**Background**

A robotics institute lends arm cells to partner laboratories that study how objects are grasped and turned in the hand. Two-jaw grippers hold a part but cannot turn it. The institute's workshop will build a four-finger robot hand, left version, one finger serving as the thumb. It plans 20 hands a year.

**Goals**

- 13 driven axes in all, including the thumb's movement across the palm.
- Each fingertip carries 0.7 kg continuously in any attitude, and presses briefly with 10 N on its pad.
- Finger joints move at 180°/s, the thumb across the palm at 45°/s.
- Fingers bend at least 80° at the root and fold at least 80° more further out. The three fingers swing sideways together by at least 12° each way, up to 60° of bend. The thumb moves at least 80° across the palm.
- Grip is controlled by force: joint loads, joint angles and pad force are read at least 500 times a second.
- One spare finger fits all four places.

**Constraints**

- Arm face: ISO 9409-1-50-4-M6 (four M6 threads on a 50 mm circle, 31.5 mm centring recess, 6 mm pin).
- The arm carries nothing but the hand and one cable: 24 V DC, up to 7 A, and a serial line.
- The stop button cuts the drives. Sensors must read on, and the thumb must not drift across the palm.
- At most 2.5 kg, since the arm lifts 5 kg with the object.
- At most 330 mm from arm face to straight fingertip; palm at most 140 mm wide without the thumb.
- One person takes the hand off the arm without opening its covers.
- Dry laboratory, 15 to 30 °C.
- Cost aim: €25,000 a hand, parts and assembly.

---

### What a fingertip load asks of each joint

The worst case is a straight, level finger. From the root joint, the links measure 67.8 + 30 + 29.5 = 127.3 mm to the centre of the tip.

- Root, lasting: 6.87 N × 127.3 mm = 0.87 N m, plus about 0.1 N m for the links' weight.
- Root, brief: 10 N × 127.3 mm = 1.27 N m, plus the same 0.1.
- Outer joints, if one drive folds both equally: 10 N × (59.5 + 29.5) mm = 0.89 N m.

Thirteen axes on four fingers means three drives a finger and one for the thumb. The end joint must follow the middle one.

### Where the motors can go

| Choice | Taken | Rejected, and why |
|---|---|---|
| Finger drives | In finger bases and links | Tendons from the forearm: nothing else may sit on the arm |
| Root joint | Two motors on a differential | One motor per axis: 0.65 N m, under the 0.87 N m payload |
| Root motors | One above the other | Side by side with two boards: 34.4 mm wide, leaving 5.6 mm between units for parts and plugs; upright leaves 13.6 mm |
| Middle joint | Flat motor and strain-wave gear, 26.4 mm long | Root gear motor: 57 mm long, in a frame body 28.7 mm long |
| Thumb swing | Worm | Spur or bevel gears: need a brake to hold at a stop |

The finger roots stand 40 mm apart, which gives a palm 127 mm wide.

### Two motors on one root

Each 16 mm motor gives 3.3 mN m through 159:1 planetary and 2:1 bevel gears. Four mitre gears on a hardened spider add the two: 2 × 3.3 mN m × 159 × 0.66 × 2 × 0.97² = 1.30 N m, or 1.96 N m briefly. At 180°/s a motor turns at 30 × 318 = 9,540 rpm.

Bend and spread share that torque. A load at 45° to the bending plane asks 0.97 × 1.41 = 1.37 N m of the pair, 5% over the lasting rating. A larger gearhead would make every unit taller, so the large bevels must go from 28 to 30 teeth instead, with pinions cut to match: 1.30 × 30 / 28 = 1.39 N m, just enough and to be tested under load. The motors then turn at 9,540 × 30 / 28 = 10,220 rpm. Room for the wider wheels, and the thumb's motion with them, have to be worked out.

A 10 N side load puts 10 × 127.3 / 30.2 = 42 N on each fork bearing, which is light for a 4 × 8 × 3 mm bearing.

### Folding the finger

The flat motor gives 7.5 mN m × 100 × 0.62 × 2 × 0.97 = 0.90 N m, or 1.35 N m briefly, against 0.89. It turns at 6,000 rpm. Strain-wave gears are dear, so only the middle joints get them.

A crossed bronze link turns the end joint with the middle one, at about 1:1. Its smallest lever is 4.4 mm, so 10 N at the tip loads it with 67 N. The eye's 3.5 mm² section sees 19 MPa.

### Moving the thumb and holding it

The thumb tip lies up to 169 mm from the swing axis: 1.16 N m for the payload and about 0.4 for the thumb itself. The drive gives 3.3 mN m × 53 × 0.72 × 40 × 0.32 = 1.61 N m. That is tight.

The worm's lead angle is atan(1.885 / 37.7) = 2.9°, low enough to lock when greased. The price is an efficiency of 0.32 and a motor speed of 7.5 × 2,120 = 15,900 rpm.

### Feeling the load

The root fork is also the torque sensor. Windows leave beams of 1 × 2.4 mm in its arms. If the driven arm takes all of a 10 N tip load, the beams see 1.14 N m / 15.6 mm = 73 N, or 30 MPa, plus 5 N × 3.5 mm / 0.4 mm³ = 44 MPa in bending. That strains the gauges well, and the sum of 74 MPa is far below the fatigue strength of 7075-T6, about 160 MPa. Middle and end links have similar windows. Ring magnets and Hall sensors read the driven angles.

### Coming off the arm

A flange stays bolted to the arm and carries the cable socket and six spring pins. The hand slides onto two studs, and two screws with a cone behind their pilot, reached through the back shell, draw it shut. I estimate 1.3 kN a stud, still to be tested. The joint then opens at 2 × 1.3 kN × 16.5 mm = 43 N m, against about 9 N m with four loaded fingertips.

### Pieces, materials and processes

| Pieces | Material | Process |
|---|---|---|
| Finger frames, forks, links, thumb arm, housings | Aluminium 7075-T6 | Milled; holes finished in jigs |
| Palm and back plates | Aluminium 7075-T6 | Laser cut, jig drilled |
| Spiders, middle shafts, lock studs | Stainless 420 | Turned, hardened, ground |
| Lock screws | Stainless 420 | Turned, broached, hardened |
| Wrist flange, swing shaft | Stainless 303 | Turned, milled |
| Worm | 16MnCr5 | Turned, thread case-hardened and polished |
| Coupling links; sleeves and bushes | Phosphor bronze | Laser cut and reamed; turned |
| 13 designs of shell | PA12, painted | Nylon powder printing |
| Pads | NBR | Press moulded |
| Side plates | Aluminium 5052-H32 | Laser cut |
| Circuit boards | FR4 | Etched, placed |

Moulds for 13 shells at an assumed €4,000 each would add €2,600 to each of the first year's hands, a tenth of the aim. Printing needs none, and allows hoods and undercuts. Milled pieces get cutter radii in their inside corners. Aluminium keeps the frame near a third of its weight in steel.

Bought: geared motors, 40 bevel gears, the worm wheel, 60 ball bearings, ground bend and end shafts, sensors, connectors and screws.

### Wires across moving joints

Single-layer flexible circuits, 0.1 mm thick, cross the finger joints. At the root the circuit slides through a flared tunnel under the back cap into a rolling loop. Further out it arches in front of the shafts. Converters sit on the link boards, close to the gauges, and sample 4,000 times a second for a 1 kHz loop.

Motor and logic supplies are separate 24 V rails. The stop button opens the first, and the second feeds the sensors.

### Building and changing fingers

1. Gears go onto the spider, and spine and back cheek close round it. Motors follow from the rear, each on its own flange, then the tail plate, the knuckle cap and the base's boards.
2. The link drive, outer links and fork are joined, then hung on the root by the bend shaft.
3. The back cap and the covers complete a finger, which is run in alone.
4. Wrist piece, swing drive and palm plate take three fingers. The fourth goes on the thumb arm.
5. Flange, back plate and shells close the hand.

With the tail plate off, a root motor comes out backward and its gears stay in place.

### Check against the brief

| Target | Verdict |
|---|---|
| 13 axes | Met: 4 × 3 + 1 |
| 0.7 kg in any attitude | Missed by 5% at the root under a diagonal load; met there with the load in the bend or spread plane; the thumb's swing, with 3% in hand on an estimated thumb weight, to be worked out from weighed parts and tested |
| 10 N briefly | Met: 1.37 of 1.96 N m at the root, 0.89 of 1.35 further out, at most 1.69 + 0.4 = 2.09 of 2.42 N m at the thumb's swing |
| 180°/s and 45°/s | To be tested, above all the swing motor's 15,900 rpm; if its gearhead isn't rated for that, motor and ratio must change |
| Ranges | Met: bend and fold 90°, thumb 90°, spread ±12° up to 75° of bend, and up to ±15° if the built covers clear |
| 500 readings a second | Missed for the thumb's swing, which has an angle sensor but no load gauge: the thumb arm must carry a gauge bridge, and where it strains enough has to be worked out. The rest to be tested; designed for 1,000 |
| One spare finger | Met: four identical modules |
| Arm face | Met: four M6 screws on 50 mm, 31.48 mm spigot for the 31.5 mm recess, 6 mm pin hole |
| One cable, 7 A | Met: 5.4 A motor peak + 0.4 A logic |
| Behaviour at a stop | To be tested: separate rails, locking worm |
| 2.5 kg | 2.2 kg by budget; to be weighed |
| 330 mm; 140 mm | Met: 293 mm; 127 mm |
| Removal with covers on | Met: two screws from the back |
| €25,000 | Not costed; parts and assembly must be priced before release. Printed shells, identical fingers and only four strain-wave gears serve it |
| Dry room, 15 to 30 °C | Not shown: whether the motors keep their lasting torque under the covers at 30 °C has to be worked out |

Fingers have no brakes, so they may drop an object at a stop. The hand's manual therefore lets it work only in a cell with a guard round the arm's reach, whose door stays locked while the hand holds anything; that rules out handing parts over by hand. The guard is part of the cell, and must stand before a hand first lifts anything. I have yet to ask the institute whether it agrees to both.

Trade-offs, the first, third and fourth still open:

- The root gearheads work at the limit of their size: their maker must confirm 0.35 N m lasting and 0.52 briefly.
- Mitre backlash of 0.04 mm alone gives 0.8 mm of play at the tip.
- Spread, and the far end of each bend, are limited by the controller alone. Metal stops for both have to be worked out.
- At full spread, neighbouring covers clear by 0.3 mm, which printing and paint can use up. At the 12° asked they clear by 1.1 mm, so the controller's 15° must come down to what the built covers allow.
- Joint gaps are open, which suits only a dry room.

The model below doesn't yet have the larger bevels, the thumb arm's gauge or the missing metal stops. All must be in before I release it for building.

design.py (build123d, millimetres) builds the pieces and their assembly, and ends with product, the parts list, where each made piece names the folder of its shop programs. Its other words: bodies: what moves as one, the first standing still; joins: how the copies of a body hold; joints: a tree, each at 0 in the pose drawn; stops: copies that meet at the end of a range; loops: pins that close a linkage; couples: gears, screws, belts and cables; cables: drawn only; order: each copy with the way it comes from, and how far; show: about six seconds of the product at work; stands: false if it is held, hung or bolted down; mounted: what a wall, door or bench holds; yearly: how many are made in a year; spec: the ratings, loads, sizes and flows of such a product; drives: what moves each axis; tools: tool points with their payload; tolerances: datums, sizes and fits that matter, by piece. Part 1 of 5:

FILE: design.py
"""Four-finger modular robot hand, left, with 13 driven axes."""

import math
from functools import cache

from build123d import *


# The hand: x across the palm, y from the wrist face along the fingers, z out of the palm, from the plane of the finger roots.
ROOT_HEIGHT = 35  # the finger plane above the floor
FINGERS = ("index", "middle", "ring", "thumb")
FINGER_PITCH, OUTER_ROOT_Y, MIDDLE_ROOT_Y = 40, 150, 155
FINGER_ROOTS = ((-FINGER_PITCH, OUTER_ROOT_Y), (0, MIDDLE_ROOT_Y), (FINGER_PITCH, OUTER_ROOT_Y))
THUMB_ROOT, THUMB_LEAN = (-118, 103, 4), 35
SWING_X, SWING_Z = -27, 22
WRIST_Z = 4
POSE = ((2, 13, 5), (2, 19, 2), (0, 20, 2), (0, 49, 4))  # spread, base bend and middle bend of each finger
SPREAD_RANGE, BEND_RANGE, CURL_RANGE, SWING_RANGE = 15, 90, 90, 90
BEND_OVERRUN, CURL_OVERRUN, SWING_OVERRUN = 3, 2, 1  # metal stops lie this far beyond straight, and beyond each end of the swing

# A finger: the origin of each link on its own joint, y along it, z to its pad.
FIRST_LENGTH, MIDDLE_LENGTH, END_LENGTH = 67.8, 30, 29.5

# Threads and fits
PITCH = {1.6: 0.35, 2: 0.4, 2.5: 0.45, 3: 0.5, 5: 0.8}
CLEARANCE = {1.6: 1.8, 2: 2.2, 2.5: 2.7, 3: 3.4, 6: 6.6}
CAP_HEAD = {1.6: (3, 1.5), 2: (3.8, 1.5), 2.5: (4.5, 2)}  # ISO 4762: head, key
PAN_HEAD = {1.6: (3.2, 1.3), 2: (4, 1.6), 2.2: (4.2, 1.8)}  # ISO 7045 and 7049: head, height
SUNK_HEAD = 2.24  # ISO 10642: head, in thread diameters
SHELL_THREAD, BOARD_THREAD, EDGE_THREAD, FORK_THREAD, PLATE_THREAD = 3, 3.6, 4, 5, 6  # depths of blind threads
DOWEL_D, DOWEL_SEAT, DOWEL_SLIP = 2.005, 2.025, 2.04  # an ISO 8734 m6 pin, the hole that it is bonded in, and the one that it slips into
LEAD_IN, PRESS, SLIP, GLUE_GAP, RING_FIT = 0.3, 0.016, 0.04, 0.02, 0.005

# Bearings: bore, outside, width, flange, flange width
FINGER_BEARING, SWING_BEARING = (4, 8, 3, 9.2, 0.6), (6, 12, 4, 13.6, 0.8)
WORM_BEARING, PINION_BEARING, HUB_BEARING = (6, 15, 5, 15, 0), (3, 7, 3, 7, 0), (6, 12, 3, 12, 0)
RING_PROUD = 0.3  # shims at each side of a flanged bearing set the end play; they are drawn as part of its inner ring
SHAFT_D, SEAT_DEPTH = FINGER_BEARING[0], FINGER_BEARING[2] - FINGER_BEARING[4]
SEAT_D = FINGER_BEARING[1] + GLUE_GAP  # a finger's bearings slip into their seats and are bonded
SWING_SEAT_D, HUB_SEAT_D = SWING_BEARING[1] - RING_FIT, HUB_BEARING[1] - RING_FIT
STUB_D, SLIP_SHAFT_D = SHAFT_D + RING_FIT, SHAFT_D - GLUE_GAP  # the spider's stubs are k5; the three joint shafts are f7, go in by hand and are bonded

# Bevel gears: module, teeth, teeth of the mate, face width
BASE_PINION, BASE_WHEEL, MITRE = (0.8, 14, 28, 3.2), (0.8, 28, 14, 3.2), (0.8, 16, 16, 2.4)
CURL_PINION, CURL_WHEEL = (0.6, 14, 28, 2.6), (0.6, 28, 14, 2.6)
PRESSURE_ANGLE, BACKLASH = 20, 0.04
BEVEL_RATIO, GEARHEAD_RATIO, SWING_GEARHEAD_RATIO, STRAIN_WAVE_RATIO = 2, 159, 53, 100

# Motors: lasting torque in N m, the drivers' current limit in lasting currents, and each stage's efficiency
MOTOR_TORQUE, LINK_MOTOR_TORQUE, OVERLOAD = 0.0033, 0.0075, 1.5
EFFICIENCY = {"gearhead": 0.66, "swing gearhead": 0.72, "strain wave": 0.62, "bevel": 0.97, "worm": 0.32}

# Base unit
MOTOR_D, MOTOR_LENGTH, MOTOR_Z = 16, 28, 8.2
GEARHEAD_LENGTH, SWING_GEARHEAD_LENGTH, TAIL_PLAY = 29, 25, 0.3
PILOT_D, PILOT_LENGTH, FACE_SCREW_X, TAIL_BOSS_D, TAIL_HOLE_D = 7, 1.5, 6.5, 8, 8.1
OUTPUT_BORE, OUTPUT_FLAT, OUTPUT_LENGTH, OUTPUT_FLAT_LENGTH = 3, 1.1, 14, 9
OUTPUT_D, PILOT_SEAT_D = OUTPUT_BORE - GLUE_GAP, PILOT_D + GLUE_GAP
BASE_HALF_WIDTH, BASE_HALF_HEIGHT, CHEEK_THICK = 12, 17.5, 3
BASE_TOP = BASE_HALF_HEIGHT + CHEEK_THICK
MOTOR_FACE_Y, MOTOR_PLATE_THICK, TAIL_PLATE_THICK = -23, 5, 4.5
PINION_BOSS, PINION_BOSS_Y, HUB_RELIEF_D = (16, 32.6), -12.7, 10.4  # holds a bearing close behind the teeth of each pinion
MOTOR_FLANGE_THICK, MOTOR_FLANGE_R, MOTOR_FLANGE_END_R, MOTOR_FLANGE_SCREW_X, MOTOR_FLANGE_SUNK = 3, 5, 1.9, 10.1, 0.1  # each motor comes out to the rear on a flange of its own
MOTOR_POCKET_Y, MOTOR_POCKET_PLAY, MOTOR_PAD_Y = -20.2, 0.2, -16.8  # the floor that this flange lies on, and the face that its threads run through to
GEARHEAD_FACE_Y = MOTOR_POCKET_Y - MOTOR_FLANGE_THICK
TAIL_FACE_Y = GEARHEAD_FACE_Y - GEARHEAD_LENGTH - MOTOR_LENGTH - TAIL_PLAY
BASE_END_Y = TAIL_FACE_Y - TAIL_PLATE_THICK
HEAD_SCREW_Y, TAIL_SCREW_Y, FRAME_SCREW_X = MOTOR_FACE_Y + MOTOR_PLATE_THICK / 2, TAIL_FACE_Y - TAIL_PLATE_THICK / 2, 6.5
SPINE_HALF_WIDTH, EAR_R, EAR_NECK, NOSE_Y = 10, 7, (6.4, -16.6), 9.5
REBATE, GUARD_Y, GUARD_HALF, GUARD_ROUND = 0.5, 12.5, 9, 2  # the motor plate is let into spine and cheek; the cheek's rounded nose keeps the flexible circuit off the gears
REBATE_PLAY, PLATE_BAND, REBATE_BAND = 0.1, 0.03, 0.02  # the plate's room in that rebate; its thickness and the rebate's width are held to plus or minus these
MOUNT_SCREWS, MOUNT_DOWELS = ((-6.5, -36), (6.5, -68)), ((6.5, -36), (-6.5, -68))
CHEEK_END_Y, CHEEK_BOSS, BACK_BOARD_SCREWS = -42, 3, ((-8.5, -37.5), (8.5, -37.5))
CAP_REST = ((EAR_R, -8, 3), (11, -4, 1.5), (11, -2, 1.5), (GUARD_HALF, 1, 3))  # a lug at each side of the cheek, on which the back cap rests beside its tunnel
SENSOR_D, SENSOR_THICK, SENSOR_R, SENSOR_SLOT = 4, 2.4, 7.5, 7
MAGNET = (16, 10, 1)
GAUGE = (2, 5, 0.15)

# Differential
SPIDER_D, SPIDER_HALF, JOURNAL_D, JOURNAL_END, STUB_END = 8, 4.9, 5, 13, 20.2
MITRE_BACK, MITRE_END, MITRE_HUB_D, MITRE_FLAT, WHEEL_BACK = 8.3, 12.9, 8, 3.4, 15.7
DRIVE_HUB_R, DRIVE_PIN_R = 7, 6.1
BEND_SHAFT_START, BEND_SHAFT_LENGTH, END_SHAFT_LENGTH = -15.7, 32, 20

# Torque fork and first link
FORK_CORNER, SIDE_CORNER, LINK_CORNER = 2.5, 2.2, 1.6  # left by the cutters
FORK_INSIDE, FORK_R, FORK_BRIDGE_Y, FORK_WAIST_Y = 13.9, 8.3, 24.5, 21
FORK_OUTSIDE, FORK_WINDOW_D, PINION_HOLE_D = FORK_INSIDE + SEAT_DEPTH, 12, 10
FORK_BEAM_Y, BEAM_THICK = (13.5, 20.5), 1  # a window leaves two measuring beams in each arm
HORN_HALF, HORN_ROOT_Z, HORN_HEEL, PRONG_Y, PRONG_Z = 8.75, -12.2, (18.5, -19.7), 10.3, (-16, -18.2)  # the fork's stop: a prong at each side of the flexible circuit
HORN_NOTCH = (12.5, 17)  # width and end of the room between the prongs, which stays open when they land
PRONG_CENTRE_Y = (BASE_TOP - GUARD_ROUND) * math.sin(math.radians(BEND_OVERRUN))  # their faces are hollowed about this point, to the radius of the cheek's nose
FRAME_START, FRAME_END, FRAME_HALF_WIDTH, FRAME_HALF_HEIGHT = 28.5, 57.2, 12.5, 11.2
FORK_SCREWS = [(x, z) for x in (-9.5, 9.5) for z in (-8.3, 8.3)]
FORK_DOWELS, DOWEL_DEPTH = ((-10.7, -5), (10.7, -5)), 3
REDUCER_D, REDUCER_LENGTH, REDUCER_FACE_Y, REDUCER_SCREW_Z = 20, 13.4, 55.2, 7.5
LINK_MOTOR_LENGTH, LINK_MOTOR_NOSE, LINK_MOTOR_BOSS, ROTOR_SHAFT_D = 13, (10, 2), (8, 1.5), 2
LUG_INSIDE, LUG_R, PIN_LUG_INSIDE = 7.3, 8.7, 3
LUG_OUTSIDE = LUG_INSIDE + SEAT_DEPTH
CURL_WHEEL_BACK, CURL_WHEEL_FRONT, CURL_FLAT = 6, 2.8, 1.4
REDUCER_SHAFT_LENGTH, REDUCER_FLAT, CURL_HUB_D, CURL_HUB_GAP = 4.5, 1.5, 6.6, 0.5
BUSH, BUSH_Y, WEB_END_X, WEB_HALF_HEIGHT = (3, 4, 3), 62.4, -2.5, 3.5  # bore, outside and length of the bush that carries the middle pinion's nose
SHAFT_CLEAR_D, LUG_SEAT_DEPTH = 4.6, 3
LEDGE_Y, LEDGE_TOP, TOOTH_ANGLE = 64.8, -9.5, -63  # a tooth of the middle link stops on this ledge of the frame
SHAFT_HEAD = (10, 5)  # the middle shaft's oval head, which turns the middle link
LINK_BOARD_SCREWS, LID_SCREWS = ((-9.5, 38), (9.5, 53.5)), ((9.5, 38), (-9.5, 53.5))
SIDE_SCREW_Y, SIDE_SCREW_Z, SIDE_SCREW_SEAT = (31, 47), 3, 14.3
TAIL_Y, TAIL_SLOT, TAIL_EYE = 36, (6.4, 39), (6.6, 1)  # the link motor's flat tail; width and end of the slot that it slides along; its opening in the board

# Middle link, end link and their coupling
PLATE_INSIDE, PLATE_OUTSIDE, PLATE_R = 10.6, 13, 8.8
BRIDGE_Y, BRIDGE_HALF_HEIGHT, BRIDGE_SCREW_X = (12.3, 18.5), 8, 6
BRIDGE_SCREW_Y = sum(BRIDGE_Y) / 2
NOSE_INSIDE = 7.9
MIDDLE_BEAM_Y, END_BEAM_Y, END_BEAM_THICK = (6, 11.5), (11, 18), 0.6  # windows that leave measuring beams
TONGUE_HALF, TONGUE_R, POST_HALF_HEIGHT, POST_END, TIP_SCREW_Y = 7, 9.5, 5, 30, 24
STRIP_X, STRIP_GROOVE, STRIP_FLOOR = -2, 3.5, (3, -135)  # the groove for the fingertip's flexible circuit; its slanted floor: distance and direction from the axis
CRANK, CRANK_ANGLES = 6.5, (-25, 65)  # the coupling's pins on the first link and on the end link
COUPLER_X, COUPLER_THICK, COUPLER_WIDTH, COUPLER_EYE, PIN_OVERHANG = 1.3, 1.5, 2.6, 4.4, 0.3
COUPLER_SLOT_TOP, END_SLOT_X, END_SLOT_Y = 3.5, (COUPLER_X - 0.25, COUPLER_X + COUPLER_THICK + 0.25), 6.2
COUPLER_SLOT_X = (END_SLOT_X[0], END_SLOT_X[0] + 3.3)  # one wall of the middle link's slot guides the coupling link, and so keeps its eye on the first link's pin
COUPLER_LENGTH = math.dist((CRANK * math.cos(math.radians(CRANK_ANGLES[0])), CRANK * math.sin(math.radians(CRANK_ANGLES[0]))),
                           (MIDDLE_LENGTH + CRANK * math.cos(math.radians(CRANK_ANGLES[1])), CRANK * math.sin(math.radians(CRANK_ANGLES[1]))))

# Finger covers. Sections: y, half width, top, bottom
COVER_TAPER = 3
FIRST_COVER = [(y, 19 - y * math.tan(math.radians(COVER_TAPER)), top, bottom) for y, top, bottom in ((-9, 16.5, -16.5), (22, 15.8, -16.5), (50, 14.2, -16.3), (66, 13.2, -15))]
MIDDLE_COVER = ((-11, 15.4, 11.4, -11.6), (8, 15.3, 11.4, -11.6), (31, 13.2, 10.8, -11.2))
FIRST_COVER_END, FIRST_LID_Z, MIDDLE_LID_Z = 56.4, -9.5, -8
ARCH_R, ARCH_Y, CHEEK_INSIDE = 16.6, 6.8, FORK_OUTSIDE + 0.3
CHEEK_OUTSIDE, CHEEK_TAIL, CHEEK_TAPER_Y = 18.5, (17.7, -8.6), -4.5  # half widths that let two fingers spread side by side, and their tails swing toward each other
BEARING_WAY = (9.8, 17.4)  # width and floor of the grooves by which the cover clears the fork's bearings
LID_START, LID_NOTCH = 3, (6, -13.9)  # width and floor of the narrow circuit's way out
BARREL_R, BARREL_WALL, BARREL_HALF, BARREL_WINDOW = 11.3, 1.7, 10.2, 5.3
HOOD_RAMP, MIDDLE_OPEN_Y = 2.4, 7.4
MIDDLE_EAR_R, TIP_CHEEK_R, TIP_CHEEK_INSIDE, TIP_START = 10.6, 10, 10.9, 10.2
TIP_HOOD_R, TIP_HOOD_END, TIP_WINDOW_Y, TIP_SEAM_X, MIDDLE_LIP_Z = 10.7, -2, 3.6, -1.5, 9.3
CAP_SPHERE, CAP_R, CAP_WALL, CAP_SKIRT_Z, CAP_SCREW_Y, CAP_SCREW_SEAT = 24, 13.5, 1.3, 14, 7, 21.5
APRON_Z, APRON_SHOULDER_Y, APRON_END = (18, 21.6), -15.5, -21.5  # the cap's neck runs on under the palm's edge
BACK_CAP_SPHERE, BACK_CAP_TOP, BACK_CAP_OPEN_Y = 56, 24.5, 4.5
BACK_CAP_NECK, BACK_CAP_END, BACK_CAP_SCREWS = (9.6, -23), (10.5, -33), ((-8.5, -28), (8.5, -28))  # its tongue's half width and y
NECK_CHAMFER = 1.4  # lets that neck pass under the thumb's hood
TUNNEL, TUNNEL_HEIGHT = ((6.7, -35), (6.7, -28), (10.5, 14)), 1.2  # half width and y of the flexible circuit's way under the back cap, flared so that it swings with the spread
PAD_SUNK, PAD_PROUD, PAD_PLAY = 0.7, 0.4, 0.15
FIRST_PAD = ((13.8, 12), (11.2, 55))  # half width and y at its ends
FIRST_PAD_RIM = 1.8
TIP_PAD_EDGE = ((11.8, 7.5), (26, 6), (36, 2), (43, -4))
TIP_ARCH_R, TIP_ARCH_Y = 30, 14
INLAY_THICK, FIRST_INLAY, TIP_INLAY = 0.5, (16, 53, 15), (-1, 25, 12)  # from y, to y, height
TIP_INLAY_X, TIP_INLAY_Z = 12.3, -2
SEAM = 0.3

# Sculpted bodies. Rows: y, x0, x1, z0, z1, x of the crown, z of the widest line, fullness of the corners (top left, top right, bottom right, bottom left)
TIP_ROWS = [(y, -w, w, z0, z1, 0, -1, k, k, 1.0, 1.0) for y, w, z0, z1, k in (
    (-11, 13, -10.6, 11, 0.95), (2, 13, -10.6, 11, 0.95), (12, 13, -10.6, 11, 0.85), (24, 12.9, -10.2, 10.4, 0.82),
    (32, 12, -9.6, 9, 0.8), (36.5, 9.6, -8, 6.6, 0.8), (39, 6.4, -5.8, 3.6, 0.8), (40, 3.4, -3.4, 1.2, 0.8))]
PALM_ROWS = [(0.5, -45, 46, -33.5, 41.4, 0, 2, 0.76, 0.6, 0.6, 0.66), (4, -48, 49.5, -34.7, 42.3, 0, 2, 0.78, 0.62, 0.62, 0.68),
             (14, -49.3, 54, -35, 40.5, 0, 0, 0.88, 0.68, 0.68, 0.76), (28, -49.3, 59.5, -35, 37.5, 2, -2, 1.0, 0.76, 0.7, 0.8),
             (42, -49.3, 64, -35, 36, 6, -2, 1.0, 0.8, 0.76, 0.82), (53, -49.4, 66.5, -35, 35.5, 6, -2, 1.02, 0.8, 0.78, 0.84),
             (65, -57.8, 67.8, -34.6, 35, 2, -2, 1.0, 0.8, 0.8, 0.88), (78, -58.8, 68, -34, 33.2, 0, -2, 0.98, 0.81, 0.87, 0.95),
             (90, -58.8, 67.2, -33.2, 31, -4, -2, 1.0, 0.87, 0.95, 1.01), (102, -58.8, 66, -32.4, 28.2, -10, -2, 1.04, 0.99, 1.0, 1.04),
             (117, -58.8, 64.3, -31.4, 27.3, -14, -2, 1.05, 1.05, 1.04, 1.06), (130, -58.8, 62.8, -29.8, 26.6, -14, -2, 1.06, 1.08, 1.04, 1.06),
             (141, -58.2, 61.6, -28.6, 24.6, -14, -2, 1.06, 1.08, 1.04, 1.06)]
THUMB_ROWS = [(y, -w, w, z0, z1, 0, mid, k1, k1, k0, k0) for y, w, z0, z1, mid, k0, k1 in (
    (-115, 5, -6, 7, -1, 0.6, 0.6), (-110, 11, -12.5, 16, -1, 0.62, 0.7), (-99, 16.2, -19, 27, 1, 0.68, 0.8), (-85, 19.2, -24.5, 35, 3, 0.76, 0.88),
    (-62, 20.5, -30, 46, 5, 0.8, 0.8), (-46, 20.5, -30.5, 46, 5, 0.8, 0.72), (-32, 20, -29.5, 35.5, 3, 0.8, 0.8),
    (-17, 19, -27.5, 27, 1, 0.76, 0.86), (0, 16.5, -25, 22, 0, 0.68, 0.8))]
SHELL_WALL, PARTING_Z = 2, -5
PALM_FRONT = ((-62, 128.5), (0, 135.2), (62, 128.5))
KNUCKLE_WINDOW = (31, -26, 22)  # width, from z, to z
PALM_PAD = ((14, 26), (13, 84), (28, 83), (50, 72), (58, 56), (53, 37), (37, 28))
PANEL_SEAM = ((-21, 4), (-14, 9.5), (-4, 19), (3, 34), (-1, 50), (-13.3, 58))
NOTCH_Y, NOTCH_X = (35, 58), -13.3
PALM_CREASES = (((-53, 102), (-29, 97.5), (-10, 92), (0, 83)), ((-53, 110.5), (-5, 111.5), (25, 111), (54, 108)))  # two soft lines across the palm
CREASE_R, CREASE_DEPTH = 5, 0.5
LEVER_NOTCH = (-19, 22, 4.5)  # from x, to x, depth
PALM_SCREW_Y, PILLAR_X, PILLAR_Y, PILLAR_SEAT = 117, 19.5, 130.5, -1.5
WRIST_SCREW_Y, PALM_SHELL_SCREW_X, PANEL_SCREW_X, BACK_SCREW_X, PANEL_PEG, PEG_HOLE_D = 12.5, 33, -39.5, 8, (-6, 40), 3.2
THUMB_EDGE = ((-50.5, -20), (-50.5, 52), (-59, 62), (-60.3, 72), (-60.3, 130))  # the thumb shell's side toward the palm
THUMB_MOUTH_Y, THUMB_HOOD_Z, THUMB_SHELL_SCREW, THUMB_JOIN_SCREW = -16.8, -18, (-28, 23), (-97, -6)

# Palm frame and wrist
PLATE_THICK = 3
PLATE_TOP = BASE_TOP + PLATE_THICK
FLANGE_D, FLANGE_THICK, FLANGE_EDGE, FLANGE_BORE_D, WRIST_THICK = 72, 9, 0.5, 27.5, 7
ARM_PILOT_D, ARM_PILOT_LENGTH, ARM_BOLT_CIRCLE, ARM_DOWEL_D = 31.48, 2.5, 50, 6  # the tool's side of ISO 9409-1-50-4-M6, with an h7 spigot
ARM_SCREW_HEAD = (11, 4.5)  # room for the arm's low-head screws, DIN 7984 M6
KEYWAY = (14, 8, 1.5)
CONTACT_BOARD_D, CONTACT_SCREW_X, CONTACT_WINDOW, CONTACT_RECESS = 31, 11.5, (16, 18), (32, 3)
CONTACTS = [(x, y) for y in (1, -5) for x in (5.5, 0, -5.5)]  # the hand's six pads, and the flange's spring pins
PIN_BOARD_D, PIN_BOARD_SEAT, PIN_SCREW_X, PIN_WINDOW, PIN_LEADS, PIN_LEAD_PITCH = 27, 2.5, 10.8, 16, (0, 8), 2.4
SPRING_PIN_COLLAR, SPRING_PIN_BARREL, SPRING_PIN_TIP_D, SPRING_PIN_FREE = (2.8, 0.5), (2.2, 4.2), 1.3, 6.5  # diameter and height
ARM_SOCKET_FLANGE, ARM_SOCKET_BODY, ARM_SOCKET_SHELL, JACKPOST_X = (19.7, 7.8, 2.4), (10.2, 6.8, 4), (8.5, 4.7, 4.7), 7.175  # Micro-D, MIL-DTL-83513, 9 ways
JACKPOST_HEX, JACKPOST_THREAD = (3.2, 4.7), 5.5
ARM_SOCKET_Y, ARM_SOCKET_Z, BAY_WIDTH, BAY_FLOOR, LEAD_WAY = 28, 5, 24, 1, 11  # the socket lies in a bay at the flange's back
WRIST_FACE_Y = FLANGE_THICK + WRIST_THICK
WRIST_X, WRIST_LOBE_R = (-43, 38), 8
STUD_X, STUD_BORE, STUD_END, STUD_HEAD, STUD_POCKET = (-28, 28), 8, 15.8, (12, 9, 3), 3.2
STUD_D, STUD_HOLE_D, STUD_SEAT_D, LOCK_DRAW = STUD_BORE - GLUE_GAP, 3.2, 4.7, 0.25  # a stud's cross hole lies that much nearer to the arm than its lock screw
LOCK_THREAD, LOCK_NOSE, LOCK_PILOT, LOCK_CONE, LOCK_SOCKET, KEY_HOLE_D = (5, 8.5), (4, 10.2), (2.5, 17), 60, (2.5, 3), 3.4  # diameter and end of each step of that screw
KEY_PIN_D, KEY_PIN_LENGTH, KEY_PIN_DEPTH, KEY_PIN_AT, KEY_PIN_HOLE_D = 4.005, 10, 5, (20.5, -2), 4.2  # turned round, the hand stops on this pin before the contacts meet
PALM_PLATE_SCREW_X, PALM_PLATE_DOWEL_X, BACK_PLATE_SCREW_X = (-6, 22), (0, 16), (-19, 19)
WRIST_BOARD_SCREWS = [(x, y) for x in (-35, 35) for y in (32, 57)]
PALM_BOARD_SCREWS, SPACER = ((7, 58), (36, 42)), (4, 4)
BOARD_THICK, THIN_BOARD_THICK = 1.2, 1.0
SIDE_BOARD, BACK_BOARD, LINK_BOARD, MIDDLE_BOARD = (66.5, 30), (23, 22), (25, 29), (7, 10)
BACK_BOARD_Y, LINK_BOARD_Y, MIDDLE_BOARD_Y, BOARD_RECESS, BACK_PLATE_WINDOW = -45.5, 43.3, 13.3, (15, 0.3), 31.5
WRIST_BOARD, WRIST_BOARD_AT, PALM_BOARD, PALM_BOARD_AT = (77, 33), (0, 44.5), (49, 25), (27.5, 50)
SIDE_BOARD_Y, RIBBON_Y = (HEAD_SCREW_Y + TAIL_SCREW_Y) / 2, -48.4  # both sockets of the ribbon from logic board to back board lie at this y
# The harness socket stands back from the edge, which leaves the index finger's plug and wires their room before the bearing block
LOGIC_PLUGS = {"harness": (-25.3, 8.7), "back": (RIBBON_Y - SIDE_BOARD_Y, -11.2), "driver": (-21.8, -11.2), "sensor": (22, 11.4)}  # where the cables meet each board
DRIVER_PLUGS = {"logic": (-21.8, 11.2), "motor": (-4.5, 11.2)}
BACK_PLUGS = {"link": (0, -7.2), "logic": (-7.6, RIBBON_Y - BACK_BOARD_Y)}
LINK_PLUGS = {"base": (0, -10.7), "middle": (0.9, 10.7), "motor": (0, -2.2), "gauge": (-10.3, 2.3), "sensor": (10.3, 2.3)}
MIDDLE_PLUGS = {"link": (0, -3.8), "gauge": (-2.3, 0), "tip": (1, 3.8)}
WRIST_PLUGS = {"index": (10, 13), "middle": (-8, 13), "ring": (-24, 13), "thumb": (23, -3), "palm": (-24, 0)}
PALM_PLUGS = {"wrist": (4, -7), "motor": (-17.5, -8.7), "sensor": (8, 0)}
CONTACT_PLUG, CONTACT_LEADS, WRIST_TERMINAL = (-3, 8.5), (3.5, 8.5), (-15.5, -12.6)
LEAD_PITCH, TERMINAL_PITCH = 3, 2.54
GAP_X = -LINK_PLUGS["middle"][0]  # between the middle bevel wheel and the coupling link, where the narrow circuit passes
SOCKET_AT, SOCKET_SIZE, PLUG_D, PLUG_LENGTH = (-25, 55), (10, 11, 9), 7, 20

# Thumb swing
SWING_SHAFT_D, SWING_SHAFT_Y, SWING_FLAT = SWING_BEARING[0] - GLUE_GAP, (11.5, 63), 2.5
WORM_MODULE, WORM_PITCH_D, WHEEL_TEETH, WORM_Y = 0.6, 12, 40, 25.5  # a lead angle under 3 degrees, which locks even when greased
WORM_LEAD = math.pi * WORM_MODULE
WORM_Z = SWING_Z - (WORM_PITCH_D + WORM_MODULE * WHEEL_TEETH) / 2
WORM_HALF, WORM_NECK_D, WORM_HUB_D, WORM_HUB_X, WORM_SHOULDERS = 5.5, 8, 9, 9, (-10, 14)  # along the worm, from the swing axis
WORM_SET_X, WORM_CHAMFER = 11.2, 1.8  # the chamfer at each end of the thread reaches under its root
HOUSING_X, HOUSING_Z = (-44, -8), (-10.5, 13.5)
HOUSING_SCREWS, HOUSING_DOWELS, HOUSING_SEAT_Y = ((-35, -6.5), (-20, -6.5)), ((-40.5, -6.5), (-12, -6.5)), 12
RING_RELIEF_D, RING_RELIEF_DEPTH, SWING_SCREW_SUNK = 11, 0.4, 0.5  # the heads of the gearhead's screws lie under the floor of that relief
SWING_PLATE_SCREWS = ((-7.2, 7), (7.2, -7))
WHEEL_WIDTH, WHEEL_OUTSIDE_D, WHEEL_HUB_D, WHEEL_LAND, WHEEL_Y, WHEEL_SET_Y = 6, 25.6, 13, (8, 0.4), (17.1, 35.8), 32.3
SWING_SENSOR = (-19.7, 16.4)
TENON_WIDTH, TENON_LENGTH = 8, 2.7  # the wheel turns the arm by a tenon
ARM_Y, ARM_Z, ARM_HUB, ARM_SET_Y, ARM_COVER_SCREW = (36, 57.5), (9, 17), 7, (42.5, 52), (-42, 52)
HARNESS_D, CLIP_WIDTH, CLIP_WALL, CLIP_REACH = 2.7, 5, 0.6, 5.5
FOOT_THICK, FOOT_Y, FOOT_BOTTOM = 5, (-79, -24.5), -7
BLOCK_Y, BLOCK_THICK, BLOCK_R, BLOCK_HALF_HEIGHT, BLOCK_FOOT = 58.6, 5, 11.5, 8.5, ((-12.5, 2), 51)
BLOCK_SCREWS, BLOCK_DOWELS = ((-9.5, 61), (-1.5, 54)), ((-1.5, 61), (-9.5, 54))
STOP_PIN_D, STOP_PIN_LENGTH, STOP_PIN_DEPTH, STOP_PIN_R, STOP_NOTCH = 3.005, 12, 7, 10.3, 3.1
HUB_COVER_R = 13


def polar(r, degrees):
    return r * math.cos(math.radians(degrees)), r * math.sin(math.radians(degrees))


def swung(y, z, degrees):
    """A point of a side view, turned about the joint at its origin."""
    return polar(math.hypot(y, z), math.degrees(math.atan2(z, y)) + degrees)


def facing(at, way):
    """The plane at a point whose normal is the given way."""
    return Plane(origin=at, z_dir=way)


def slab(x, y, z):
    """A box between two values of x, y and z."""
    return Solid.make_box(abs(x[1] - x[0]), abs(y[1] - y[0]), abs(z[1] - z[0]), Plane((min(x), min(y), min(z))))


def rod(at, way, d, length):
    return Solid.make_cylinder(d / 2, length, facing(at, way))


def barrel(y, r, x):
    """A cylinder about the joint axis at y, between two values of x."""
    return rod((min(x), y, 0), (1, 0, 0), 2 * r, abs(x[1] - x[0]))


def core_drill(d):
    return round(d - PITCH[d], 2)


def tapped(at, way, d, depth):
    """A blind tapped hole: the thread, and the core hole under it."""
    return rod(at, way, d, depth).fuse(rod(at, way, core_drill(d), depth + 2 * PITCH[d]))


def countersunk(at, way, d, depth, sunk=0.0):
    """A clearance hole with a 90 degree seat for an ISO 10642 head, which lies that far under the face."""
    head, hole = SUNK_HEAD * d / 2 + sunk, CLEARANCE[d] / 2
    return rod(at, way, 2 * hole, depth).fuse(Solid.make_cone(head, hole, head - hole, facing(at, way)))


def head_room(d):
    return max(CAP_HEAD.get(d, (0,))[0], PAN_HEAD.get(d, (0,))[0]) + 0.4


def counterbored(seat, way, d, depth, above=30):
    """A clearance hole from the head's seat onward, and room for the head above the seat."""
    return rod(seat, way, CLEARANCE.get(d, d + 0.3), depth).fuse(rod(seat, -Vector(way), head_room(d), above))


def seat(at, way, d, depth):
    """A reamed bore with a lead-in at its mouth."""
    return rod(at, way, d, depth).fuse(Solid.make_cone(d / 2 + LEAD_IN, d / 2, LEAD_IN, facing(at, way)))


def turned(profile):
    """A solid of revolution about z, from (radius, z) corners."""
    with BuildPart() as piece:
        with BuildSketch(Plane.XZ):
            Polygon(*profile, align=None)
        revolve(axis=Axis.Z)
    return piece.part


def outline(corners):
    """A face from corners (u, v) or (u, v, radius)."""
    with BuildSketch() as sketch:
        Polygon(*[c[:2] for c in corners], align=None)
        for u, v, *radius in corners:
            if radius:
                fillet(sketch.vertices().sort_by_distance((u, v, 0))[0], radius[0])
    face = sketch.face()
    return face if face.normal_at().Z > 0 else -face


def both_sides(half):
    """The corners of an outline that is symmetric about u = 0, from those of its right half."""
    return [*half, *[(-c[0], *c[1:]) for c in reversed(half) if c[0]]]


def prism(face, axis, start, end):
    """A face drawn in (x, y), (y, z) or (x, z), run along z, x or y between two values."""
    plane = {"z": Plane.XY.offset(start), "x": Plane.YZ.offset(start), "y": Plane.XZ.offset(-end)}[axis]
    return Solid.extrude(plane * face, plane.z_dir * (end - start))


def window(y, half_height, radius, x):
    """An opening across a link, between two values of y and of x."""
    return prism(outline([(u, way * half_height, radius) for u, way in zip((*y, *y[::-1]), (-1, -1, 1, 1))]), "x", *sorted(x))


def d_face(d, flat):
    """A round with one flat, at that distance along x."""
    with BuildSketch() as sketch:
        Circle(d / 2)
        with Locations((flat + d / 2, 0)):
            Rectangle(d, d, mode=Mode.SUBTRACT)
    return sketch.face()


def even(rows, count):
    """Rows at even steps, on curves that pass through the given ones and never overshoot them."""
    steps = [math.hypot(b[0] - a[0], max(abs(v - u) for u, v in zip(a[1:5], b[1:5]))) for a, b in zip(rows, rows[1:])]
    rates = [[(v - u) / h for u, v in zip(a, b)] for a, b, h in zip(rows, rows[1:], steps)]
    slopes = [rates[0], *([2 * p * q / (p + q) if p * q > 0 else 0 for p, q in zip(a, b)] for a, b in zip(rates, rates[1:])), rates[-1]]
    out = []
    for i in range(count):
        s, k = i * sum(steps) / (count - 1), 0
        while k < len(steps) - 1 and s > steps[k]:
            s, k = s - steps[k], k + 1
        t, h = s / steps[k], steps[k]
        out.append([(1 + 2 * t) * (1 - t) ** 2 * a + t * (1 - t) ** 2 * h * p + t * t * (3 - 2 * t) * b + t * t * (t - 1) * h * q
                    for a, b, p, q in zip(rows[k], rows[k + 1], slopes[k], slopes[k + 1])])
    return out


def sculpted(rows, inset=0.0, count=18, closed=(0, 0)):
    """A smooth body along y through rows of four curved corners; with inset, the body that much under its skin. closed: which ends move in too."""
    rows, wires = even(rows, count), []
    for i, (y, x0, x1, z0, z1, crown, mid, *full) in enumerate(rows):
        a, b = rows[max(i - 1, 0)], rows[min(i + 1, count - 1)]
        leans = [math.atan2(b[j] - a[j], b[0] - a[0]) * way for j, way in zip(range(1, 5), (-1, 1, -1, 1))]
        along = sum(leans) / 4 if closed[i > count / 2] else 0
        x0, x1, z0, z1 = (v + way * inset * math.cos(lean) * (1 if along else 1 + math.tan(lean) ** 2 / 2) for v, way, lean in zip((x0, x1, z0, z1), (1, -1, 1, -1), leans))
        y += inset * math.sin(along)
        ends = [(x0, mid), (crown, z1), (x1, mid), (crown, z0)]
        edges = []
        for p, q, corner, k in zip(ends, ends[1:] + ends[:1], ((x0, z1), (x1, z1), (x1, z0), (x0, z0)), full):
            p, q, corner = (Vector(u, y, v) for u, v in (p, q, corner))
            edges.append(Edge.make_bezier(p, p + (corner - p) * k, q + (corner - q) * k, q))
        wires.append(Wire(edges))
    return Solid.make_loft(wires)


def link_skin(rows, inset=0.0, crown=1.3, corner=2.6):
    """A finger link's outer body: flat sides, a crowned top and bottom, and rounded edges."""
    wires = []
    for y, half, top, bottom in rows:
        half, top, bottom = half - inset, top - inset, bottom + inset
        with BuildSketch() as section:
            with BuildLine():
                ThreePointArc((-half, top - crown), (0, top), (half, top - crown))
                Line((half, top - crown), (half, bottom + crown))
                ThreePointArc((half, bottom + crown), (0, bottom), (-half, bottom + crown))
                Line((-half, bottom + crown), (-half, top - crown))
            make_face()
            fillet(section.vertices(), corner - inset)
        wires.append(Plane.XZ.offset(-y) * section.face().outer_wire())
    return Solid.make_loft(wires)


def gap_angle(radius, pitch_r, teeth):
    """Half the angle of an involute tooth gap at a radius."""
    involute = lambda a: math.tan(a) - a
    base = pitch_r * math.cos(math.radians(PRESSURE_ANGLE))
    return math.pi / 2 / teeth + BACKLASH / 4 / pitch_r - involute(math.radians(PRESSURE_ANGLE)) + involute(math.acos(min(base / radius, 1)))


def tooth_gap(module, pitch_r, teeth, depth):
    """One tooth gap about the x axis, from its root to beyond the tips."""
    flank = [(r * math.cos(gap_angle(r, pitch_r, teeth)), r * math.sin(gap_angle(r, pitch_r, teeth))) for r in (pitch_r - depth * module, pitch_r, pitch_r + 1.15 * module)]
    other = [(x, -y) for x, y in flank]
    return Wire([Edge.make_three_point_arc(*flank), Edge.make_line(flank[2], other[2]), Edge.make_three_point_arc(*other[::-1]), Edge.make_line(other[0], flank[0])])


def bevel_gear(gear, front, back):
    """A straight bevel gear about z, its apex at the origin and a gap toward x. front and back: (radius, z) corners of the blank, inward from the teeth."""
    module, teeth, mate, face = gear
    cone, r, h = math.atan2(teeth, mate), module * teeth / 2, module * mate / 2
    small = 1 - face / math.hypot(r, h)
    on_back_cone = lambda rise, k=1.0: (k * (r + rise * module * math.cos(cone)), k * (h - rise * module * math.sin(cone)))
    heel, toe = on_back_cone(-1.5), on_back_cone(-1.5, small)
    blank = [toe, on_back_cone(0.9, small), on_back_cone(0.9), heel, (heel[0], back[0][1]), *back, *[(x, toe[1] if z is None else z) for x, z in reversed(front)]]
    gap = tooth_gap(module, r / math.cos(cone), teeth / math.cos(cone), 1.2)
    plane = Plane(origin=(0, 0, h + r * math.tan(cone)), x_dir=(math.cos(cone), 0, -math.sin(cone)), z_dir=(math.sin(cone), 0, math.cos(cone)))
    cutter = Solid.make_loft([(plane * gap).transform_geometry(Matrix([[k, 0, 0, 0], [0, k, 0, 0], [0, 0, k, 0]])) for k in (small - 0.08, 1.05)], ruled=True)
    with BuildPart() as piece:
        add(turned(blank))
        with PolarLocations(0, teeth):
            add(cutter, mode=Mode.SUBTRACT)
    return piece.part


# Finger covers


def first_pad_field(play=0.0):
    """The room over the first link that its pad takes."""
    (near, start), (far, end) = FIRST_PAD
    with BuildPart() as field:
        add(prism(outline(both_sides([(near + play, start), (far + play, end + play)])), "z", 8, 22))
        add(rod((0, ARCH_Y, 0), (0, 0, 1), 2 * (ARCH_R + FIRST_PAD_RIM - play), 30), mode=Mode.SUBTRACT)
    return field.part


@cache
def first_hull():
    """Cover and lid of the first link, before they are parted."""
    room = both_sides([(CHEEK_INSIDE, -12), (CHEEK_INSIDE, FORK_WAIST_Y + 0.2), (FRAME_HALF_WIDTH + 1.3, FRAME_START + 0.3), (FRAME_HALF_WIDTH + 0.8, 70)])
    side_view = [(CHEEK_TAIL[1], -5.3, 8.4), (CHEEK_TAIL[1], 8, 7), (21, 17), (FIRST_COVER_END, 17), (FIRST_COVER_END, 0), (61, -6), (61, -14), (57, -18), (18, -18)]
    with BuildPart() as hull:
        add(link_skin(FIRST_COVER))
        add(prism(outline(side_view), "x", -25, 25), mode=Mode.INTERSECT)
        add(prism(outline(both_sides([(CHEEK_TAIL[0], CHEEK_TAIL[1] - 0.1), (CHEEK_OUTSIDE, CHEEK_TAPER_Y, 10), (CHEEK_OUTSIDE, 70)])), "z", -20, 20), mode=Mode.INTERSECT)
        add(barrel(FIRST_LENGTH, MIDDLE_EAR_R + 0.8, (-25, 25)), mode=Mode.SUBTRACT)
        add(prism(outline(room), "z", -FRAME_HALF_HEIGHT - 1.3, FRAME_HALF_HEIGHT + 0.2), mode=Mode.SUBTRACT)
        add(slab((-11.8, 11.8), (-12, FIRST_COVER_END + 2), (-14.4, 0)), mode=Mode.SUBTRACT)  # room for the board's parts
        add(slab((-13.8, 13.8), (FORK_WAIST_Y, 50.5), (-14.1, -FRAME_HALF_HEIGHT)), mode=Mode.SUBTRACT)  # and for the sensors' plugs and leads
        add(rod((0, ARCH_Y, 0), (0, 0, 1), 2 * ARCH_R - 0.2, 20), mode=Mode.SUBTRACT)  # arch round the knuckle cap
        add(barrel(0, 21.2, (-CAP_R - 0.8, CAP_R + 0.8)) & slab((-20, 20), (0, 30), (0, 30)), mode=Mode.SUBTRACT)  # its rim passes under the arch
        add(prism(outline(both_sides([(CHEEK_INSIDE, -12), (CHEEK_INSIDE, ARCH_Y - 1), (ARCH_R - 1, ARCH_Y + 4, 0.5), (7, 18, 8)])), "z", -20, 20), mode=Mode.SUBTRACT)
    return hull.part


def first_inlay_plane(side):
    """The floor of the side plate's recess; x runs along the link."""
    along = (-side * math.sin(math.radians(COVER_TAPER)), math.cos(math.radians(COVER_TAPER)), 0)
    out = (side * along[1], abs(along[0]), 0)
    return Plane(origin=(side * FIRST_COVER[0][1], FIRST_COVER[0][0], SIDE_SCREW_Z), x_dir=along, z_dir=out).offset(-INLAY_THICK)


def first_inlay_face(play=0.0):
    start, end, height = FIRST_INLAY
    start, end, half = start - FIRST_COVER[0][0] - play, end - FIRST_COVER[0][0] + play, height / 2 + play
    return outline([(start, -half, half - 0.4), (end, -half, 1.5), (end, half, 1.5), (start, half, half - 0.4)])


def make_first_cover():
    with BuildPart() as cover:
        add(first_hull())
        add(slab((-25, 25), (-20, 80), (-25, FIRST_LID_Z)), mode=Mode.SUBTRACT)
        with BuildPart(mode=Mode.PRIVATE) as hood:  # over the middle joint's gears
            add(barrel(FIRST_LENGTH, BARREL_R, (-BARREL_HALF, BARREL_HALF)))
            ceiling, neck = FRAME_HALF_HEIGHT + 0.2, FRAME_END + 0.2
            add(prism(outline([(FIRST_COVER_END - 0.8, ceiling), (FIRST_COVER_END - 0.8, ceiling + HOOD_RAMP - 0.8), (FIRST_COVER_END, ceiling + HOOD_RAMP - 0.4), (FIRST_COVER_END + HOOD_RAMP, ceiling),
                               (FIRST_LENGTH, BARREL_R - 0.05), (FIRST_LENGTH, 9.4), (neck + 1.8, 9.4), (neck, 10.2), (neck, ceiling)]), "x", -BARREL_HALF, BARREL_HALF))
            add(barrel(FIRST_LENGTH, BARREL_R - BARREL_WALL, (-20, 20)), mode=Mode.SUBTRACT)
            add(slab((-20, 20), (40, 90), (-20, 3)), mode=Mode.SUBTRACT)
            add(slab((-20, 20), (40, FIRST_LENGTH - 3), (-20, 9.4)), mode=Mode.SUBTRACT)
            add(slab((-BARREL_WINDOW, BARREL_WINDOW), (FIRST_LENGTH - 0.8, 90), (-20, 20)), mode=Mode.SUBTRACT)
        add(hood.part)
        width, floor = BEARING_WAY
        add([barrel(0, width / 2, (-floor, floor)), slab((-floor, floor), (-width / 2, width / 2), (-20, 0))], mode=Mode.SUBTRACT)
        add(first_pad_field(PAD_PLAY) - link_skin(FIRST_COVER, PAD_SUNK), mode=Mode.SUBTRACT)
        for side in (-1, 1):
            add(Solid.extrude(first_inlay_plane(side) * first_inlay_face(PAD_PLAY), first_inlay_plane(side).z_dir * 2), mode=Mode.SUBTRACT)
            for y in SIDE_SCREW_Y:
                add(rod((side * FRAME_HALF_WIDTH, y, SIDE_SCREW_Z), (side, 0, 0), 4.6, 2))
                add(counterbored((side * SIDE_SCREW_SEAT, y, SIDE_SCREW_Z), (-side, 0, 0), 1.6, 3), mode=Mode.SUBTRACT)
    return cover.part


LID_SEAT_Z = -FRAME_HALF_HEIGHT - THIN_BOARD_THICK


def make_first_lid():
    with BuildPart() as lid:
        add(first_hull())
        add(slab((-25, 25), (-20, 80), (FIRST_LID_Z - SEAM, 25)), mode=Mode.SUBTRACT)
        add(slab((-25, 25), (-20, LID_START), (-25, 25)), mode=Mode.SUBTRACT)
        add(prism(outline(both_sides([(HORN_HALF + 1, 0), (HORN_HALF + 1, FRAME_START, 1)])), "z", -25, 0), mode=Mode.SUBTRACT)  # for the fork's stop and the flexible circuit
        add(slab((GAP_X - LID_NOTCH[0] / 2, GAP_X + LID_NOTCH[0] / 2), (FIRST_COVER_END, FIRST_LENGTH), (LID_NOTCH[1], 0)), mode=Mode.SUBTRACT)
        for x, y in LID_SCREWS:
            add(rod((x, y, LID_SEAT_Z), (0, 0, -1), 5.2, 2.6))
            add(counterbored((x, y, LID_SEAT_Z - 2), (0, 0, 1), 1.6, 3), mode=Mode.SUBTRACT)
    return lid.part


def make_first_pad():
    with BuildPart() as pad:
        add(link_skin(FIRST_COVER, -PAD_PROUD))
        add(first_pad_field(), mode=Mode.INTERSECT)
        add(link_skin(FIRST_COVER, PAD_SUNK), mode=Mode.SUBTRACT)
    return pad.part


FIRST_INLAY_HOLES = [((y - FIRST_COVER[0][0]) / math.cos(math.radians(COVER_TAPER)), 0) for y in SIDE_SCREW_Y]
INLAY_HOLE_D = 3.6


def make_first_inlay():
    with BuildPart() as inlay:
        extrude(first_inlay_face(), INLAY_THICK)
        with Locations(*FIRST_INLAY_HOLES):
            Hole(INLAY_HOLE_D / 2)
    return inlay.part


@cache
def middle_hull():
    """Cover and lid of the middle link, before they are parted."""
    room = both_sides([(PLATE_OUTSIDE + 0.3, -12), (PLATE_OUTSIDE + 0.3, BRIDGE_Y[0] + 1), (NOSE_INSIDE + SEAT_DEPTH + 0.9, BRIDGE_Y[1] + 1), (NOSE_INSIDE + SEAT_DEPTH + 0.9, 40)])
    with BuildPart() as hull:
        add(link_skin(MIDDLE_COVER, crown=0.6, corner=2))
        with BuildSketch(Plane.YZ) as side_view:
            Circle(MIDDLE_EAR_R)
            Polygon((0, -MIDDLE_EAR_R + 0.1), (9, -12), (MIDDLE_LENGTH - 5, -12), (MIDDLE_LENGTH - 5, -8), (BRIDGE_Y[1] + 0.8, 0), (BRIDGE_Y[1] + 0.8, MIDDLE_LIP_Z), (BRIDGE_Y[1], 12), (9, 12), (0, MIDDLE_EAR_R - 0.1), align=None)
            with Locations((MIDDLE_LENGTH, 0)):
                Circle(TIP_CHEEK_R + 0.5, mode=Mode.SUBTRACT)
        extrude(side_view.sketch, 20, both=True, mode=Mode.INTERSECT)
        add(prism(outline(room), "z", -BRIDGE_HALF_HEIGHT - 1.6, BRIDGE_HALF_HEIGHT + 1.1), mode=Mode.SUBTRACT)
        add(slab((-PLATE_OUTSIDE - 0.3, PLATE_OUTSIDE + 0.3), (-12, MIDDLE_OPEN_Y), (-15, 15)), mode=Mode.SUBTRACT)
        gap = BARREL_R + 0.5  # the first link's hood turns in here
        add(prism(outline([(0, -7), (gap, -7), (gap, BRIDGE_HALF_HEIGHT + 1), (gap + 3, BRIDGE_HALF_HEIGHT + 4), (0, BRIDGE_HALF_HEIGHT + 4)]), "x", -PLATE_INSIDE, PLATE_INSIDE), mode=Mode.SUBTRACT)
    return hull.part

def make_middle_cover():
    with BuildPart() as cover:
        add(middle_hull())
        add(slab((-25, 25), (MIDDLE_OPEN_Y - 0.1, 40), (-25, MIDDLE_LID_Z)), mode=Mode.SUBTRACT)
        add(slab((-NOSE_INSIDE - SEAT_DEPTH, NOSE_INSIDE + SEAT_DEPTH), BRIDGE_Y, (BRIDGE_HALF_HEIGHT, BRIDGE_HALF_HEIGHT + 1.5)))
        lip = slab((-NOSE_INSIDE - SEAT_DEPTH, NOSE_INSIDE + SEAT_DEPTH), (BRIDGE_Y[1], MIDDLE_LENGTH - 8), (BRIDGE_HALF_HEIGHT + 0.2, MIDDLE_LIP_Z))  # closes up to the fingertip's hood
        add(lip - barrel(MIDDLE_LENGTH, TIP_HOOD_R + 0.4, (-20, 20)))
        for side in (-1, 1):
            add(counterbored((side * BRIDGE_SCREW_X, BRIDGE_SCREW_Y, BRIDGE_HALF_HEIGHT + 1.2), (0, 0, -1), 1.6, 3), mode=Mode.SUBTRACT)
    return cover.part


def make_middle_lid():
    with BuildPart() as lid:
        add(middle_hull())
        add(slab((-25, 25), (-20, 40), (MIDDLE_LID_Z - SEAM, 25)), mode=Mode.SUBTRACT)
        add(slab((-25, 25), (-20, MIDDLE_OPEN_Y + SEAM), (-25, 25)), mode=Mode.SUBTRACT)
        for x in (-BRIDGE_SCREW_X - 0.5, BRIDGE_SCREW_X + 0.5):
            add(slab((x - 2.7, x + 2.7), BRIDGE_Y, (-BRIDGE_HALF_HEIGHT - 2, -BRIDGE_HALF_HEIGHT)))
        for x in (-BRIDGE_SCREW_X, BRIDGE_SCREW_X):
            add(counterbored((x, BRIDGE_SCREW_Y, -BRIDGE_HALF_HEIGHT - 1.2), (0, 0, 1), 1.6, 3), mode=Mode.SUBTRACT)
    return lid.part


@cache
def tip_skin(inset=0.0):
    return sculpted(TIP_ROWS, inset, 20, closed=(0, 1))


def tip_pad_field(play=0.0):
    """The room over the fingertip that its pad takes."""
    edge = [(y - play * (i == 0), z - play) for i, (y, z) in enumerate(TIP_PAD_EDGE)]
    with BuildSketch() as side_view:
        with BuildLine():
            Spline(*edge)
            Polyline(edge[-1], (edge[-1][0], 15), (edge[0][0], 15), edge[0])
        make_face()
    return prism(side_view.face(), "x", -16, 16) - rod((0, TIP_ARCH_Y - TIP_ARCH_R, 0), (0, 0, 1), 2 * (TIP_ARCH_R - play), 20)


def tip_inlay_face(play=0.0):
    start, end, height = TIP_INLAY
    half = height / 2 + play
    return outline([(start - play, -half, 1.2), (end + play, -half, 2.5), (end + play, half, 2.5), (start - play, half, 1.2)])


TIP_INLAY_PLANE = Plane(origin=(-TIP_INLAY_X, 0, TIP_INLAY_Z), x_dir=(0, 1, 0), z_dir=(-1, 0, 0))


def make_tip_shell():
    with BuildPart() as shell:
        add(tip_skin())
        with BuildSketch(Plane.YZ) as side_view:
            Circle(TIP_CHEEK_R)
            Polygon((0, -TIP_CHEEK_R + 0.1), (9, -12), (45, -12), (45, 12), (TIP_START + 1, 12), (TIP_START + 1, 10.3), (0, TIP_CHEEK_R - 0.1), align=None)
        extrude(side_view.sketch, 20, both=True, mode=Mode.INTERSECT)
        add(slab((-TIP_CHEEK_INSIDE, TIP_CHEEK_INSIDE), (-12, TIP_START), (-15, 15)), mode=Mode.SUBTRACT)
        with BuildPart(mode=Mode.PRIVATE) as hood:  # over the end joint, with a seam, and a window for the coupling link
            inside, across = TONGUE_R + 0.2, (-TONGUE_HALF - 0.2, TONGUE_HALF + 0.2)
            add(barrel(0, TIP_HOOD_R, across))
            add(slab(across, (0, TIP_START + 0.1), (0, POST_HALF_HEIGHT + 2.3)))
            add(slab(across, (TIP_HOOD_END, 12), (POST_HALF_HEIGHT + 0.8, 12)), mode=Mode.INTERSECT)
            add([barrel(0, inside, (-20, 20)), slab((-20, 20), (-12, 0), (0, inside)), slab((END_SLOT_X[0] - 0.2, END_SLOT_X[1] + 0.2), (-12, TIP_WINDOW_Y), (0, 12))], mode=Mode.SUBTRACT)
            add(barrel(0, TIP_HOOD_R + 0.1, (TIP_SEAM_X - SEAM, TIP_SEAM_X + SEAM)) - barrel(0, TIP_HOOD_R - 0.2, (-20, 20)) & slab((-20, 20), (-12, 7.5), (0, 12)), mode=Mode.SUBTRACT)
        add(hood.part)
        add(slab((-TONGUE_HALF - 0.2, TONGUE_HALF + 0.2), (0, POST_END), (-POST_HALF_HEIGHT, POST_HALF_HEIGHT + 0.3)), mode=Mode.SUBTRACT)  # socket for the end link's post
        add(slab((-TONGUE_HALF - 0.6, TONGUE_HALF + 0.6), (0, END_BEAM_Y[1] + 1.5), (-POST_HALF_HEIGHT - 1.4, POST_HALF_HEIGHT + 0.8)), mode=Mode.SUBTRACT)  # stands clear of the measuring beams
        add(tip_pad_field(PAD_PLAY) - tip_skin(PAD_SUNK), mode=Mode.SUBTRACT)
        add(Solid.extrude(TIP_INLAY_PLANE * tip_inlay_face(PAD_PLAY), TIP_INLAY_PLANE.z_dir * 2), mode=Mode.SUBTRACT)
        add(counterbored((0, TIP_SCREW_Y, -POST_HALF_HEIGHT - 2), (0, 0, 1), 2, 3), mode=Mode.SUBTRACT)
    return shell.part


def make_tip_pad():
    with BuildPart() as pad:
        add(tip_skin(-PAD_PROUD))
        add(tip_pad_field(), mode=Mode.INTERSECT)
        add(tip_skin(PAD_SUNK), mode=Mode.SUBTRACT)
    return pad.part


def make_tip_inlay():
    with BuildPart() as inlay:
        extrude(tip_inlay_face(), INLAY_THICK)
    return inlay.part


def make_knuckle_cap():
    rim_z, half = math.sqrt(CAP_SPHERE ** 2 - CAP_R ** 2), SPINE_HALF_WIDTH
    with BuildPart() as cap:
        with BuildSketch(Plane.XZ) as section:
            with BuildLine():
                RadiusArc((0, CAP_SPHERE), (CAP_R, rim_z), CAP_SPHERE)
                Polyline((CAP_R, rim_z), (CAP_R, CAP_SKIRT_Z), (CAP_R - CAP_WALL, CAP_SKIRT_Z), (CAP_R - CAP_WALL, BASE_TOP - 1.6), (NOSE_Y + 0.4, BASE_TOP), (0, BASE_TOP), (0, CAP_SPHERE))
            make_face()
            fillet(section.vertices().sort_by_distance((CAP_R, rim_z, 0))[0], 2)
        revolve(axis=Axis.Z)
        shoulders = rod((0, 0, ARCH_Y), (0, -1, 0), 2 * ARCH_R - 0.8, -APRON_SHOULDER_Y)  # the first cover's arch passes over these
        add(shoulders & slab((-half, half), (APRON_SHOULDER_Y, -NOSE_Y), APRON_Z))
        add(prism(outline(both_sides([(EAR_NECK[0], APRON_SHOULDER_Y), (half, EAR_NECK[1] - 2.4, 2), (half, APRON_END)])), "z", BASE_TOP, APRON_Z[1]))
        add(prism(outline(both_sides([(EAR_R + 0.2, -2), (EAR_NECK[0] + 0.25, EAR_NECK[1])])), "z", 0, BASE_TOP), mode=Mode.SUBTRACT)  # the spine passes here, and keeps the cap from turning
        add(counterbored((0, CAP_SCREW_Y, CAP_SCREW_SEAT), (0, 0, -1), 1.6, 3), mode=Mode.SUBTRACT)
    return cap.part


BACK_CAP_SEAT = BASE_TOP + TUNNEL_HEIGHT + CAP_WALL


def make_back_cap():
    """It lies on the back cheek, with z outward. The flexible circuit slides between the two, and so is pushed back into its loop."""
    rim_z = BACK_CAP_TOP - BACK_CAP_SPHERE + math.sqrt(BACK_CAP_SPHERE ** 2 - CAP_R ** 2)
    with BuildPart() as cap:
        with BuildSketch(Plane.XZ) as section:
            with BuildLine():
                RadiusArc((0, BACK_CAP_TOP), (CAP_R, rim_z), BACK_CAP_SPHERE)
                Polyline((CAP_R, rim_z), (CAP_R, CAP_SKIRT_Z), (CAP_R - CAP_WALL, CAP_SKIRT_Z), (CAP_R - CAP_WALL, BASE_TOP), (0, BASE_TOP), (0, BACK_CAP_TOP))
            make_face()
            fillet(section.vertices().sort_by_distance((CAP_R, rim_z, 0))[0], 1)
        revolve(axis=Axis.Z)
        (neck, shoulder), (half, end) = BACK_CAP_NECK, BACK_CAP_END
        add(prism(outline(both_sides([(half, end, 1), (half, shoulder, 0.8)])), "z", BASE_TOP, BACK_CAP_SEAT))
        add(prism(outline(both_sides([(neck, BASE_TOP), (neck, BACK_CAP_SEAT - NECK_CHAMFER), (neck - NECK_CHAMFER, BACK_CAP_SEAT)])), "y", shoulder, 0))
        add(slab((-CAP_R, CAP_R), (BACK_CAP_OPEN_Y, CAP_R), (0, BASE_TOP)), mode=Mode.SUBTRACT)  # open to the fork's prongs
        add(prism(outline(both_sides(TUNNEL)), "z", 0, BASE_TOP + TUNNEL_HEIGHT), mode=Mode.SUBTRACT)  # the cheek passes the skirt here too
        with Locations(*[(x, y, BACK_CAP_SEAT) for x, y in BACK_CAP_SCREWS]):
            Hole(CLEARANCE[1.6] / 2)
    return cap.part


# Palm shells


@cache
def palm_skin(inset=0.0):
    return sculpted(PALM_ROWS, inset, 24)


def palm_plan(inset=0.0):
    """The palm between its wrist face and its curved front."""
    left, middle, right = [(x, y - inset) for x, y in PALM_FRONT]
    start = PALM_ROWS[0][0] + inset if inset else -5
    with BuildSketch() as plan:
        with BuildLine():
            ThreePointArc(left, middle, right)
            Polyline(right, (80, right[1] - 4), (80, start), (-80, start), (-80, left[1] - 4), left)
        make_face()
    return prism(plan.face(), "z", -50, 50)


def palm_pad_field(play=0.0):
    """The room over the palm that its pad takes."""
    with BuildSketch() as shield:
        with BuildLine():
            Line(*PALM_PAD[:2])
            Spline(*PALM_PAD[1:], PALM_PAD[0])
        make_face()
        fillet(shield.vertices(), 4)
        if play:
            offset(amount=play)
    return prism(shield.face(), "z", 12, 50)


def panel_field(play=0.0):
    """The part of the palm that the hinge panel covers."""
    seam = [(x + play, y + play * (1 if y > 35 else -1)) for x, y in PANEL_SEAM]
    with BuildSketch() as plan:
        with BuildLine():
            Spline(*seam)
            Polyline(seam[-1], (-70, seam[-1][1]), (-70, -5), (seam[0][0], -5), seam[0])
        make_face()
    return prism(plan.face(), "z", PARTING_Z - 1, 50)


PALM_SCREWS = [(x, PALM_SCREW_Y, PLATE_TOP + 1.5) for x, _ in FINGER_ROOTS]
